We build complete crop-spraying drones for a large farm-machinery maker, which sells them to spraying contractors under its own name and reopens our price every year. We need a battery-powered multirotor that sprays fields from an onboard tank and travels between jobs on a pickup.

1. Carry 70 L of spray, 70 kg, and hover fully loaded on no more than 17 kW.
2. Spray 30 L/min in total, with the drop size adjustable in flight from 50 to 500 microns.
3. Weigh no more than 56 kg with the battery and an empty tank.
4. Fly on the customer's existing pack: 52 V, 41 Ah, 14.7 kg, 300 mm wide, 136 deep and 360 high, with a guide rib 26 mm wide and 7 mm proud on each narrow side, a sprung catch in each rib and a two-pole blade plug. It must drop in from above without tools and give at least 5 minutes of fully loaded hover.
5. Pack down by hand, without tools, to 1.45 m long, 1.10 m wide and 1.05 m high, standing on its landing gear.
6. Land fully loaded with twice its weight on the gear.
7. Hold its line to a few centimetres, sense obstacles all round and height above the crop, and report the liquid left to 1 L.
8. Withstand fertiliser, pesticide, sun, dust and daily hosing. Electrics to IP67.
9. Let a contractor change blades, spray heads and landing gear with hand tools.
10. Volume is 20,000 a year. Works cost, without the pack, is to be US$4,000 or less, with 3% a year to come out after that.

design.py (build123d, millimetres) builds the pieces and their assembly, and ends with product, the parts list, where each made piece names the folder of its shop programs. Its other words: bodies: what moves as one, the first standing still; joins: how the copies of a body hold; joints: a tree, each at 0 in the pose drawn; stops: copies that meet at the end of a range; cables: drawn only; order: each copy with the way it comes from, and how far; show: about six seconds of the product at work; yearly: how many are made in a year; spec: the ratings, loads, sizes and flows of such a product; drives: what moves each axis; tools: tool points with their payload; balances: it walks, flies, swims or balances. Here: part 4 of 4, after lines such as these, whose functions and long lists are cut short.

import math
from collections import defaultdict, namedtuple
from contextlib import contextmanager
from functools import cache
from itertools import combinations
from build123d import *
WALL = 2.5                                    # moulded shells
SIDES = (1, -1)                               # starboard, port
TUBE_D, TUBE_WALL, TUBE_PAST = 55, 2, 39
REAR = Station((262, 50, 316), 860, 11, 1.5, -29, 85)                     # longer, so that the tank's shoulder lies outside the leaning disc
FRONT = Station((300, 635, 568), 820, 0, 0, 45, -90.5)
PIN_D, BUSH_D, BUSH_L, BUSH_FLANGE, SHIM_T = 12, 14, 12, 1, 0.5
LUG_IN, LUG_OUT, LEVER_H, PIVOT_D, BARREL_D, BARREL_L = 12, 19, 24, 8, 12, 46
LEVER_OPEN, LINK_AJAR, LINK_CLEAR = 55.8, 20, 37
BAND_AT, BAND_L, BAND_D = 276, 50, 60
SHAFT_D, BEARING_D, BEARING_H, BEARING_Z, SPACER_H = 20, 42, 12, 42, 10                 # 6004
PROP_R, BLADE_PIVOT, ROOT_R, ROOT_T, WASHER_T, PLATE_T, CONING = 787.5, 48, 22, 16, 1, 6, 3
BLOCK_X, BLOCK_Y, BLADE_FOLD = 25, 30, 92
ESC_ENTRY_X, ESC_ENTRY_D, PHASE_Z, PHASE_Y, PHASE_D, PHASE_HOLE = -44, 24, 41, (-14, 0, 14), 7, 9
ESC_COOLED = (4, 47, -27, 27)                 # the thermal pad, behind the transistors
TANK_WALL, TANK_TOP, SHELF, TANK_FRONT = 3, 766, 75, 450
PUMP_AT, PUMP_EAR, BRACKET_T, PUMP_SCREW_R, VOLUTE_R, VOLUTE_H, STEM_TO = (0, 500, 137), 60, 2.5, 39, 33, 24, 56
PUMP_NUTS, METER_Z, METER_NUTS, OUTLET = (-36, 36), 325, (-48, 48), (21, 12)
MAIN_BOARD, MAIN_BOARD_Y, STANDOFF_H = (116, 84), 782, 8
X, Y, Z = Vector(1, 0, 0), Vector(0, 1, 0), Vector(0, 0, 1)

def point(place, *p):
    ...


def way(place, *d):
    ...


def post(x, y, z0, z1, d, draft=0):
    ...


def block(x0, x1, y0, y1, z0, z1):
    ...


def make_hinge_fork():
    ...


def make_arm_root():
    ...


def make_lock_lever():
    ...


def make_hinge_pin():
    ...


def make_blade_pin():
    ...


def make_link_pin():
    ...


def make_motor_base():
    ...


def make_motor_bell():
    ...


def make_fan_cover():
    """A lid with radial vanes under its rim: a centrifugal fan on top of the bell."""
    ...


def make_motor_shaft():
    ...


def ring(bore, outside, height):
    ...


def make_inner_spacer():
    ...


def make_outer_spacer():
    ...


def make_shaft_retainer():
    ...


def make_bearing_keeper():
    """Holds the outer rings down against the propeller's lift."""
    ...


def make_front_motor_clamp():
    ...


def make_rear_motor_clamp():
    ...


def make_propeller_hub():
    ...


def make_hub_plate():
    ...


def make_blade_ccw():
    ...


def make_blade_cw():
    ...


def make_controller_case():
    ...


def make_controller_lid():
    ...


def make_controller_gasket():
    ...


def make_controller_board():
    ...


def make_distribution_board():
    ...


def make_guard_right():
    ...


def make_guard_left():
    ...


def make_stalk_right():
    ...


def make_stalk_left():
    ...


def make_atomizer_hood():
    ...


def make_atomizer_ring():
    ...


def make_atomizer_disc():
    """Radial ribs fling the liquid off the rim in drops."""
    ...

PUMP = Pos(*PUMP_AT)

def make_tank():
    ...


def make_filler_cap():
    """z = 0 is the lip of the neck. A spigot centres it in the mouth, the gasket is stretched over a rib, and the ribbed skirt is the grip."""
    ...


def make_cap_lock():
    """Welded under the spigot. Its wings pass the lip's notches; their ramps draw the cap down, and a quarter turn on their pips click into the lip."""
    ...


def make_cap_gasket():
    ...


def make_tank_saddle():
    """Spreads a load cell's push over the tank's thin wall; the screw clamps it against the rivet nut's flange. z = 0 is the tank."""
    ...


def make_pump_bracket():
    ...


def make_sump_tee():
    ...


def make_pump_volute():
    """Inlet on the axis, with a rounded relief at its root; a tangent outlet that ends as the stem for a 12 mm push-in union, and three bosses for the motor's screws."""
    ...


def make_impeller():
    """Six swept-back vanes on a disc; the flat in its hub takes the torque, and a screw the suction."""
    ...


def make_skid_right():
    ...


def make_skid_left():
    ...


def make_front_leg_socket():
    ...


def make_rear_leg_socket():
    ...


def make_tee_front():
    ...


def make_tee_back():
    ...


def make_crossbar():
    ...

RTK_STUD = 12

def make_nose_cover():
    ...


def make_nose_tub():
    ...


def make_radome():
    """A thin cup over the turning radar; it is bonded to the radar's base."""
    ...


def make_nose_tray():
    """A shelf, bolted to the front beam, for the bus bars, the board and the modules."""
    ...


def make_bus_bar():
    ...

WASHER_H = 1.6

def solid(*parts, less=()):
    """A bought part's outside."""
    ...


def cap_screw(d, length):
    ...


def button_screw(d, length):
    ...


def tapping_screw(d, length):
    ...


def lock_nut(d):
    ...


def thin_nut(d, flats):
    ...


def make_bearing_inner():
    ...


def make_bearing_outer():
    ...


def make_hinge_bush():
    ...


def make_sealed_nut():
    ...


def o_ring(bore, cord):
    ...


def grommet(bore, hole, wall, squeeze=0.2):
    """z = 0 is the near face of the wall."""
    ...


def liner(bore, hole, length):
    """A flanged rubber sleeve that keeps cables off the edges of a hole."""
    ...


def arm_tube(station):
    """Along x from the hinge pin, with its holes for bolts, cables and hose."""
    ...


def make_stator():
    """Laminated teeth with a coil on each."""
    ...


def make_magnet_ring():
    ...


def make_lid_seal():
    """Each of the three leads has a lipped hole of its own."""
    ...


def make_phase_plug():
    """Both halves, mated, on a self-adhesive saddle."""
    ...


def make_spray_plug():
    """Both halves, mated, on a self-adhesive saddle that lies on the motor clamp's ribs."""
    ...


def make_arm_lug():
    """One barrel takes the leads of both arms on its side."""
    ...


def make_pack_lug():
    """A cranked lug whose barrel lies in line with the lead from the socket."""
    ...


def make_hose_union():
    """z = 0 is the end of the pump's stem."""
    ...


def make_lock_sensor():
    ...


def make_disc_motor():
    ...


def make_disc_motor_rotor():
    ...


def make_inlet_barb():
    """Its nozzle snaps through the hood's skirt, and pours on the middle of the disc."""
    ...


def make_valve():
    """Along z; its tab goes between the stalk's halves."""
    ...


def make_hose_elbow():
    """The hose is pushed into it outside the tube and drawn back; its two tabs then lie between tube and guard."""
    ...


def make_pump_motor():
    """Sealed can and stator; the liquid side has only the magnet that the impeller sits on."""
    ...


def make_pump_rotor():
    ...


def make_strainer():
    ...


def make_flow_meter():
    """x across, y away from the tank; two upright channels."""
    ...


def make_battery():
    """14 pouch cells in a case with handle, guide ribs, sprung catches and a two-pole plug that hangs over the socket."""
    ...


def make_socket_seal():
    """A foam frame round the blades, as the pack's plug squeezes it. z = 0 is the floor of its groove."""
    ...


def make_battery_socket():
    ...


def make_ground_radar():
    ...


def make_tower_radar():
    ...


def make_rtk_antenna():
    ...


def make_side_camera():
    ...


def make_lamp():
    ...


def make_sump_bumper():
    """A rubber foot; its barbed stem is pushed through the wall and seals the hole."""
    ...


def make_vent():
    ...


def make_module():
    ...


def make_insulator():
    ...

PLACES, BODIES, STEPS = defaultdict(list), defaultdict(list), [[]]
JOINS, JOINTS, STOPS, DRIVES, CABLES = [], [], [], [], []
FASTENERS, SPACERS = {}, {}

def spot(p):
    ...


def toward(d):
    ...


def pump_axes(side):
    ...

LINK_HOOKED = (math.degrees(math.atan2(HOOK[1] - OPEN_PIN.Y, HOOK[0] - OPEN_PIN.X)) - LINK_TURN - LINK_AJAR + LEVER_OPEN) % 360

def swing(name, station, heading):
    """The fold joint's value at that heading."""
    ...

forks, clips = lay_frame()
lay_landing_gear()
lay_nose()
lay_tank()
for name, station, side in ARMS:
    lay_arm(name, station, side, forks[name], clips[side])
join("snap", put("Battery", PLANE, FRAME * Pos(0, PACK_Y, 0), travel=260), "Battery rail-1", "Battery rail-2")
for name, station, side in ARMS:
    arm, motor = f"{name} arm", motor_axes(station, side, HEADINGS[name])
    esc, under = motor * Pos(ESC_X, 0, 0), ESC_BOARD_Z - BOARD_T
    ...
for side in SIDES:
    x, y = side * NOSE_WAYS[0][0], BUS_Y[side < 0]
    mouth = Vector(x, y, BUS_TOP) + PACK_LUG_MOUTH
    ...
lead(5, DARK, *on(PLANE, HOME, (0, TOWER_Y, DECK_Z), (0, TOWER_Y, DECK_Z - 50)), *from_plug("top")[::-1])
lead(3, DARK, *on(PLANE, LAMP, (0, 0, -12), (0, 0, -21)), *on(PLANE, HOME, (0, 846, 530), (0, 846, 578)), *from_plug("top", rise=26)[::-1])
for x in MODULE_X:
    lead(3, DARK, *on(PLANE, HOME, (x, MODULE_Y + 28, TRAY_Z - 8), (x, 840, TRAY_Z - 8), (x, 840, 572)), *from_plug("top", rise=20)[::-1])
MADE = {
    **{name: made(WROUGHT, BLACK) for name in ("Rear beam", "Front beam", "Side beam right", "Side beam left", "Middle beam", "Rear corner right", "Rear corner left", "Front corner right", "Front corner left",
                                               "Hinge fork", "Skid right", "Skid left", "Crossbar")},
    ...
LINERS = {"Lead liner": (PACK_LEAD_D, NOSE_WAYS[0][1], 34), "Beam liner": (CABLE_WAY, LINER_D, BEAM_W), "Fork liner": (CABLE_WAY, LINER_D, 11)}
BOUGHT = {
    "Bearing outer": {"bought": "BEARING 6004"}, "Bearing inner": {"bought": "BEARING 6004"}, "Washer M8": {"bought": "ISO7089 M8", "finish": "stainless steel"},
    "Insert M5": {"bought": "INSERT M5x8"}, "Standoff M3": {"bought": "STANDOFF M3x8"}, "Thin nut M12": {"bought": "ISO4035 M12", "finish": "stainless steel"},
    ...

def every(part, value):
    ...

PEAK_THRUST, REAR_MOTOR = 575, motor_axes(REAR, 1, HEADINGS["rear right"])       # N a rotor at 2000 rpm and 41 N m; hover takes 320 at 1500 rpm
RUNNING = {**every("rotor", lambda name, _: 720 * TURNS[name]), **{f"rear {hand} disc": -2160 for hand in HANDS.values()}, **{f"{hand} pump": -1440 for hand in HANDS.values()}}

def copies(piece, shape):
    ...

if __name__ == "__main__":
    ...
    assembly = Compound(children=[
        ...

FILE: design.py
        *copies("Hinge fork", make_hinge_fork()),  # Hinge fork
        *copies("Fork liner", liner(*LINERS["Fork liner"])),  # Fork liner
        *copies("Lock sensor", make_lock_sensor()),  # Lock sensor
        *copies("Crossbar", make_crossbar()),  # Crossbar
        *copies("Ground radar", make_ground_radar()),  # Ground radar
        *copies("Spacer M5x25.8", ring(*SPACERS["Spacer M5x25.8"])),  # Spacer M5x25.8
        *copies("Tee front", make_tee_front()),  # Tee front
        *copies("Skid right", make_skid_right()),  # Skid right
        *copies("Tee back", make_tee_back()),  # Tee back
        *copies("Rear leg socket", make_rear_leg_socket()),  # Rear leg socket
        *copies("Front leg socket", make_front_leg_socket()),  # Front leg socket
        *copies("Skid left", make_skid_left()),  # Skid left
        *copies("Battery socket", make_battery_socket()),  # Battery socket
        *copies("Socket seal", make_socket_seal()),  # Socket seal
        *copies("Nose tub", make_nose_tub()),  # Nose tub
        *copies("Nose grommet", grommet(16, 20, WALL)),  # Nose grommet
        *copies("Side camera", make_side_camera()),  # Side camera
        *copies("Thin nut M12", thin_nut(RTK_STUD, 18)),  # Thin nut M12
        *copies("Lamp", make_lamp()),  # Lamp
        *copies("Nose tray", make_nose_tray()),  # Nose tray
        *copies("Standoff M3", ring(3, 4.2, STANDOFF_H)),  # Standoff M3
        *copies("Radio module", make_module()),  # Radio module
        *copies("Flight controller", make_module()),  # Flight controller
        *copies("Spray module", make_module()),  # Spray module
        *copies("Distribution board", make_distribution_board()),  # Distribution board
        *copies("Bus insulator", make_insulator()),  # Bus insulator
        *copies("Lead liner", liner(*LINERS["Lead liner"])),  # Lead liner
        *copies("Beam liner", liner(*LINERS["Beam liner"])),  # Beam liner
        *copies("Bus bar", make_bus_bar()),  # Bus bar
        *copies("Arm lug", make_arm_lug()),  # Arm lug
        *copies("Pack lug", make_pack_lug()),  # Pack lug
        *copies("Nose cover", make_nose_cover()),  # Nose cover
        *copies("RTK antenna", make_rtk_antenna()),  # RTK antenna
        *copies("Tower radar", make_tower_radar()),  # Tower radar
        *copies("Radome", make_radome()),  # Radome
        *copies("Tapping screw", tapping_screw(4.2, 13)),  # Tapping screw
        *copies("Tank saddle", make_tank_saddle()),  # Tank saddle
        *copies("Tank", make_tank()),  # Tank
        *copies("Sealed nut", make_sealed_nut()),  # Sealed nut
        *copies("Sump grommet", grommet(20, 25, TANK_WALL)),  # Sump grommet
        *copies("Pump bracket", make_pump_bracket()),  # Pump bracket
        *copies("Sump tee", make_sump_tee()),  # Sump tee
        *copies("Strainer", make_strainer()),  # Strainer
        *copies("Inlet O-ring", o_ring(25, 2)),  # Inlet O-ring
        *copies("Pump volute", make_pump_volute()),  # Pump volute
        *copies("Hose union", make_hose_union()),  # Hose union
        *copies("Pump motor", make_pump_motor()),  # Pump motor
        *copies("Pump rotor", make_pump_rotor()),  # Pump rotor
        *copies("Pump O-ring", o_ring(56.5, 2)),  # Pump O-ring
        *copies("Impeller", make_impeller()),  # Impeller
        *copies("Sump bumper", make_sump_bumper()),  # Sump bumper
        *copies("Filler cap", make_filler_cap()),  # Filler cap
        *copies("Cap gasket", make_cap_gasket()),  # Cap gasket
        *copies("Cap lock", make_cap_lock()),  # Cap lock
        *copies("Vent valve", make_vent()),  # Vent valve
        *copies("Flow meter", make_flow_meter()),  # Flow meter
        *copies("Arm root", make_arm_root()),  # Arm root
        *copies("Hinge bush", make_hinge_bush()),  # Hinge bush
        *copies("Rear arm tube", arm_tube(REAR)),  # Rear arm tube
        *copies("Arm band", ring(TUBE_D + 0.1, BAND_D, BAND_L)),  # Arm band
        *copies("Hose elbow", make_hose_elbow()),  # Hose elbow
        *copies("Lock lever", make_lock_lever()),  # Lock lever
        *copies("Lock magnet", solid(post(0, 0, 0, 4, 6))),  # Lock magnet
        *copies("Link pin", make_link_pin()),  # Link pin
        *copies("Link stud", solid(post(0, 0, -95, 0, 5))),  # Link stud
        *copies("Jam nut M5", thin_nut(5, 8)),  # Jam nut M5
        *copies("Lever pivot", solid(post(0, 0, 0, LEVER_H - LUG_IN, PIVOT_D))),  # Lever pivot
        *copies("Controller case", make_controller_case()),  # Controller case
        *copies("Phase grommet", grommet(PHASE_D, PHASE_HOLE, 3.8)),  # Phase grommet
        *copies("Thermal pad", solid(block(*ESC_COOLED, -1.25, 0))),  # Thermal pad
        *copies("Controller board", make_controller_board()),  # Controller board
        *copies("Controller gasket", make_controller_gasket()),  # Controller gasket
        *copies("Controller lid", make_controller_lid()),  # Controller lid
        *copies("Lid seal", make_lid_seal()),  # Lid seal
        *copies("Phase plug", make_phase_plug()),  # Phase plug
        *copies("Guard right", make_guard_right()),  # Guard right
        *copies("Guard left", make_guard_left()),  # Guard left
        *copies("Motor base", make_motor_base()),  # Motor base
        *copies("Bearing outer", make_bearing_outer()),  # Bearing outer
        *copies("Bearing inner", make_bearing_inner()),  # Bearing inner
        *copies("Outer spacer", make_outer_spacer()),  # Outer spacer
        *copies("Inner spacer", make_inner_spacer()),  # Inner spacer
        *copies("Bearing keeper", make_bearing_keeper()),  # Bearing keeper
        *copies("Stator", make_stator()),  # Stator
        *copies("Motor bell", make_motor_bell()),  # Motor bell
        *copies("Magnet ring", make_magnet_ring()),  # Magnet ring
        *copies("Motor shaft", make_motor_shaft()),  # Motor shaft
        *copies("Shaft retainer", make_shaft_retainer()),  # Shaft retainer
        *copies("Fan cover", make_fan_cover()),  # Fan cover
        *copies("Rear motor clamp", make_rear_motor_clamp()),  # Rear motor clamp
        *copies("Spray plug", make_spray_plug()),  # Spray plug
        *copies("Stalk left", make_stalk_left()),  # Stalk left
        *copies("Disc motor", make_disc_motor()),  # Disc motor
        *copies("Disc motor rotor", make_disc_motor_rotor()),  # Disc motor rotor
        *copies("Atomizer ring", make_atomizer_ring()),  # Atomizer ring
        *copies("Atomizer hood", make_atomizer_hood()),  # Atomizer hood
        *copies("Inlet barb", make_inlet_barb()),  # Inlet barb
        *copies("Atomizer disc", make_atomizer_disc()),  # Atomizer disc
        *copies("Valve", make_valve()),  # Valve
        *copies("Stalk right", make_stalk_right()),  # Stalk right
        *copies("Hinge shim", ring(PIN_D, 20, SHIM_T)),  # Hinge shim
        *copies("Hinge pin", make_hinge_pin()),  # Hinge pin
        *copies("Washer M8", ring(8.4, 16, WASHER_H)),  # Washer M8
        *copies("Propeller hub", make_propeller_hub()),  # Propeller hub
        *copies("Blade pin", make_blade_pin()),  # Blade pin
        *copies("Blade washer", ring(12.2, 40, WASHER_T)),  # Blade washer
        *copies("Blade CW", make_blade_cw()),  # Blade CW
        *copies("Hub plate", make_hub_plate()),  # Hub plate
        *copies("Blade CCW", make_blade_ccw()),  # Blade CCW
        *copies("Front arm tube", arm_tube(FRONT)),  # Front arm tube
        *copies("Front motor clamp", make_front_motor_clamp()),  # Front motor clamp
        *copies("Battery", make_battery()),  # Battery
        *copies("Button screw M3x6", button_screw(3, 6)),  # Button screw M3x6
        *copies("Button screw M3x8", button_screw(3, 8)),  # Button screw M3x8
        *copies("Button screw M3x10", button_screw(3, 10)),  # Button screw M3x10
        *copies("Button screw M3x16", button_screw(3, 16)),  # Button screw M3x16
        *copies("Button screw M4x8", button_screw(4, 8)),  # Button screw M4x8
        *copies("Button screw M4x10", button_screw(4, 10)),  # Button screw M4x10
        *copies("Button screw M4x12", button_screw(4, 12)),  # Button screw M4x12
        *copies("Button screw M4x16", button_screw(4, 16)),  # Button screw M4x16
        *copies("Button screw M4x40", button_screw(4, 40)),  # Button screw M4x40
        *copies("Button screw M4x45", button_screw(4, 45)),  # Button screw M4x45
        *copies("Button screw M5x12", button_screw(5, 12)),  # Button screw M5x12
        *copies("Button screw M5x40", button_screw(5, 40)),  # Button screw M5x40
        *copies("Button screw M5x45", button_screw(5, 45)),  # Button screw M5x45
        *copies("Button screw M6x16", button_screw(6, 16)),  # Button screw M6x16
        *copies("Button screw M6x40", button_screw(6, 40)),  # Button screw M6x40
        *copies("Button screw M6x45", button_screw(6, 45)),  # Button screw M6x45
        *copies("Button screw M8x16", button_screw(8, 16)),  # Button screw M8x16
        *copies("Button screw M8x20", button_screw(8, 20)),  # Button screw M8x20
        *copies("Cap screw M4x50", cap_screw(4, 50)),  # Cap screw M4x50
        *copies("Cap screw M5x70", cap_screw(5, 70)),  # Cap screw M5x70
        *copies("Cap screw M5x75", cap_screw(5, 75)),  # Cap screw M5x75
        *copies("Cap screw M6x20", cap_screw(6, 20)),  # Cap screw M6x20
        *copies("Cap screw M6x40", cap_screw(6, 40)),  # Cap screw M6x40
        *copies("Cap screw M8x25", cap_screw(8, 25)),  # Cap screw M8x25
        *copies("Lock nut M4", lock_nut(4)),  # Lock nut M4
        *copies("Lock nut M5", lock_nut(5)),  # Lock nut M5
        *copies("Lock nut M6", lock_nut(6)),  # Lock nut M6
    ])

product = {
    "name": "Crop-spraying drone, 70 L",
    "yearly": 20000,
    "pieces": {**{name: {"folder": name.lower().replace(" ", "_"), **entry} for name, entry in MADE.items()}, **BOUGHT, **FASTENERS},
    "bodies": dict(BODIES),
    "joins": JOINS,
    "joints": sorted(JOINTS, key=lambda j: ("arm" not in j["name"], "blade" in j["name"])),
    "stops": STOPS,
    "drives": DRIVES,
    "balances": True,
    "cables": CABLES,
    "order": STEPS[0],
    "show": [
        {"move": {**every("lever", lambda *_: -LEVER_OPEN), **every("link", lambda *_: LINK_CLEAR)}, "seconds": 0.4},
        {"move": every("arm", lambda name, station: swing(name, station, station.spread)), "seconds": 1.6},
        {"move": every("link", lambda *_: LINK_HOOKED), "seconds": 0.3},
        {"move": {**every("lever", lambda *_: 0), **every("link", lambda *_: -LINK_AJAR)}, "seconds": 0.4},
        {"move": {**every("blade a", lambda *_: -BLADE_FOLD), **every("blade b", lambda *_: BLADE_FOLD)}, "seconds": 1.1},
        {"move": RUNNING, "seconds": 2.6, "steady": True},
    ],
    "tools": [{"on": "Tank-1", "at": spot(Vector(0, 230, 540)), "payload_kg": 70}],
    "spec": {"grams": 56000, "volts": 52, "watts": 17000, "ip": 67,
             "loads": [{"on": "Motor base-1", "newtons": PEAK_THRUST, "way": toward(way(REAR_MOTOR, Z)), "at": spot(point(REAR_MOTOR, 0, 0, BEARING_Z))}],       # on each of the four
             "flows": [{"of": "water", "bar": 1.5, "in": spot(point(PUMP, 0, -40, 0)), "out": spot(point(pump_axes(s), STEM_TO - 4, *OUTLET)), "bore": 8} for s in SIDES]},
}
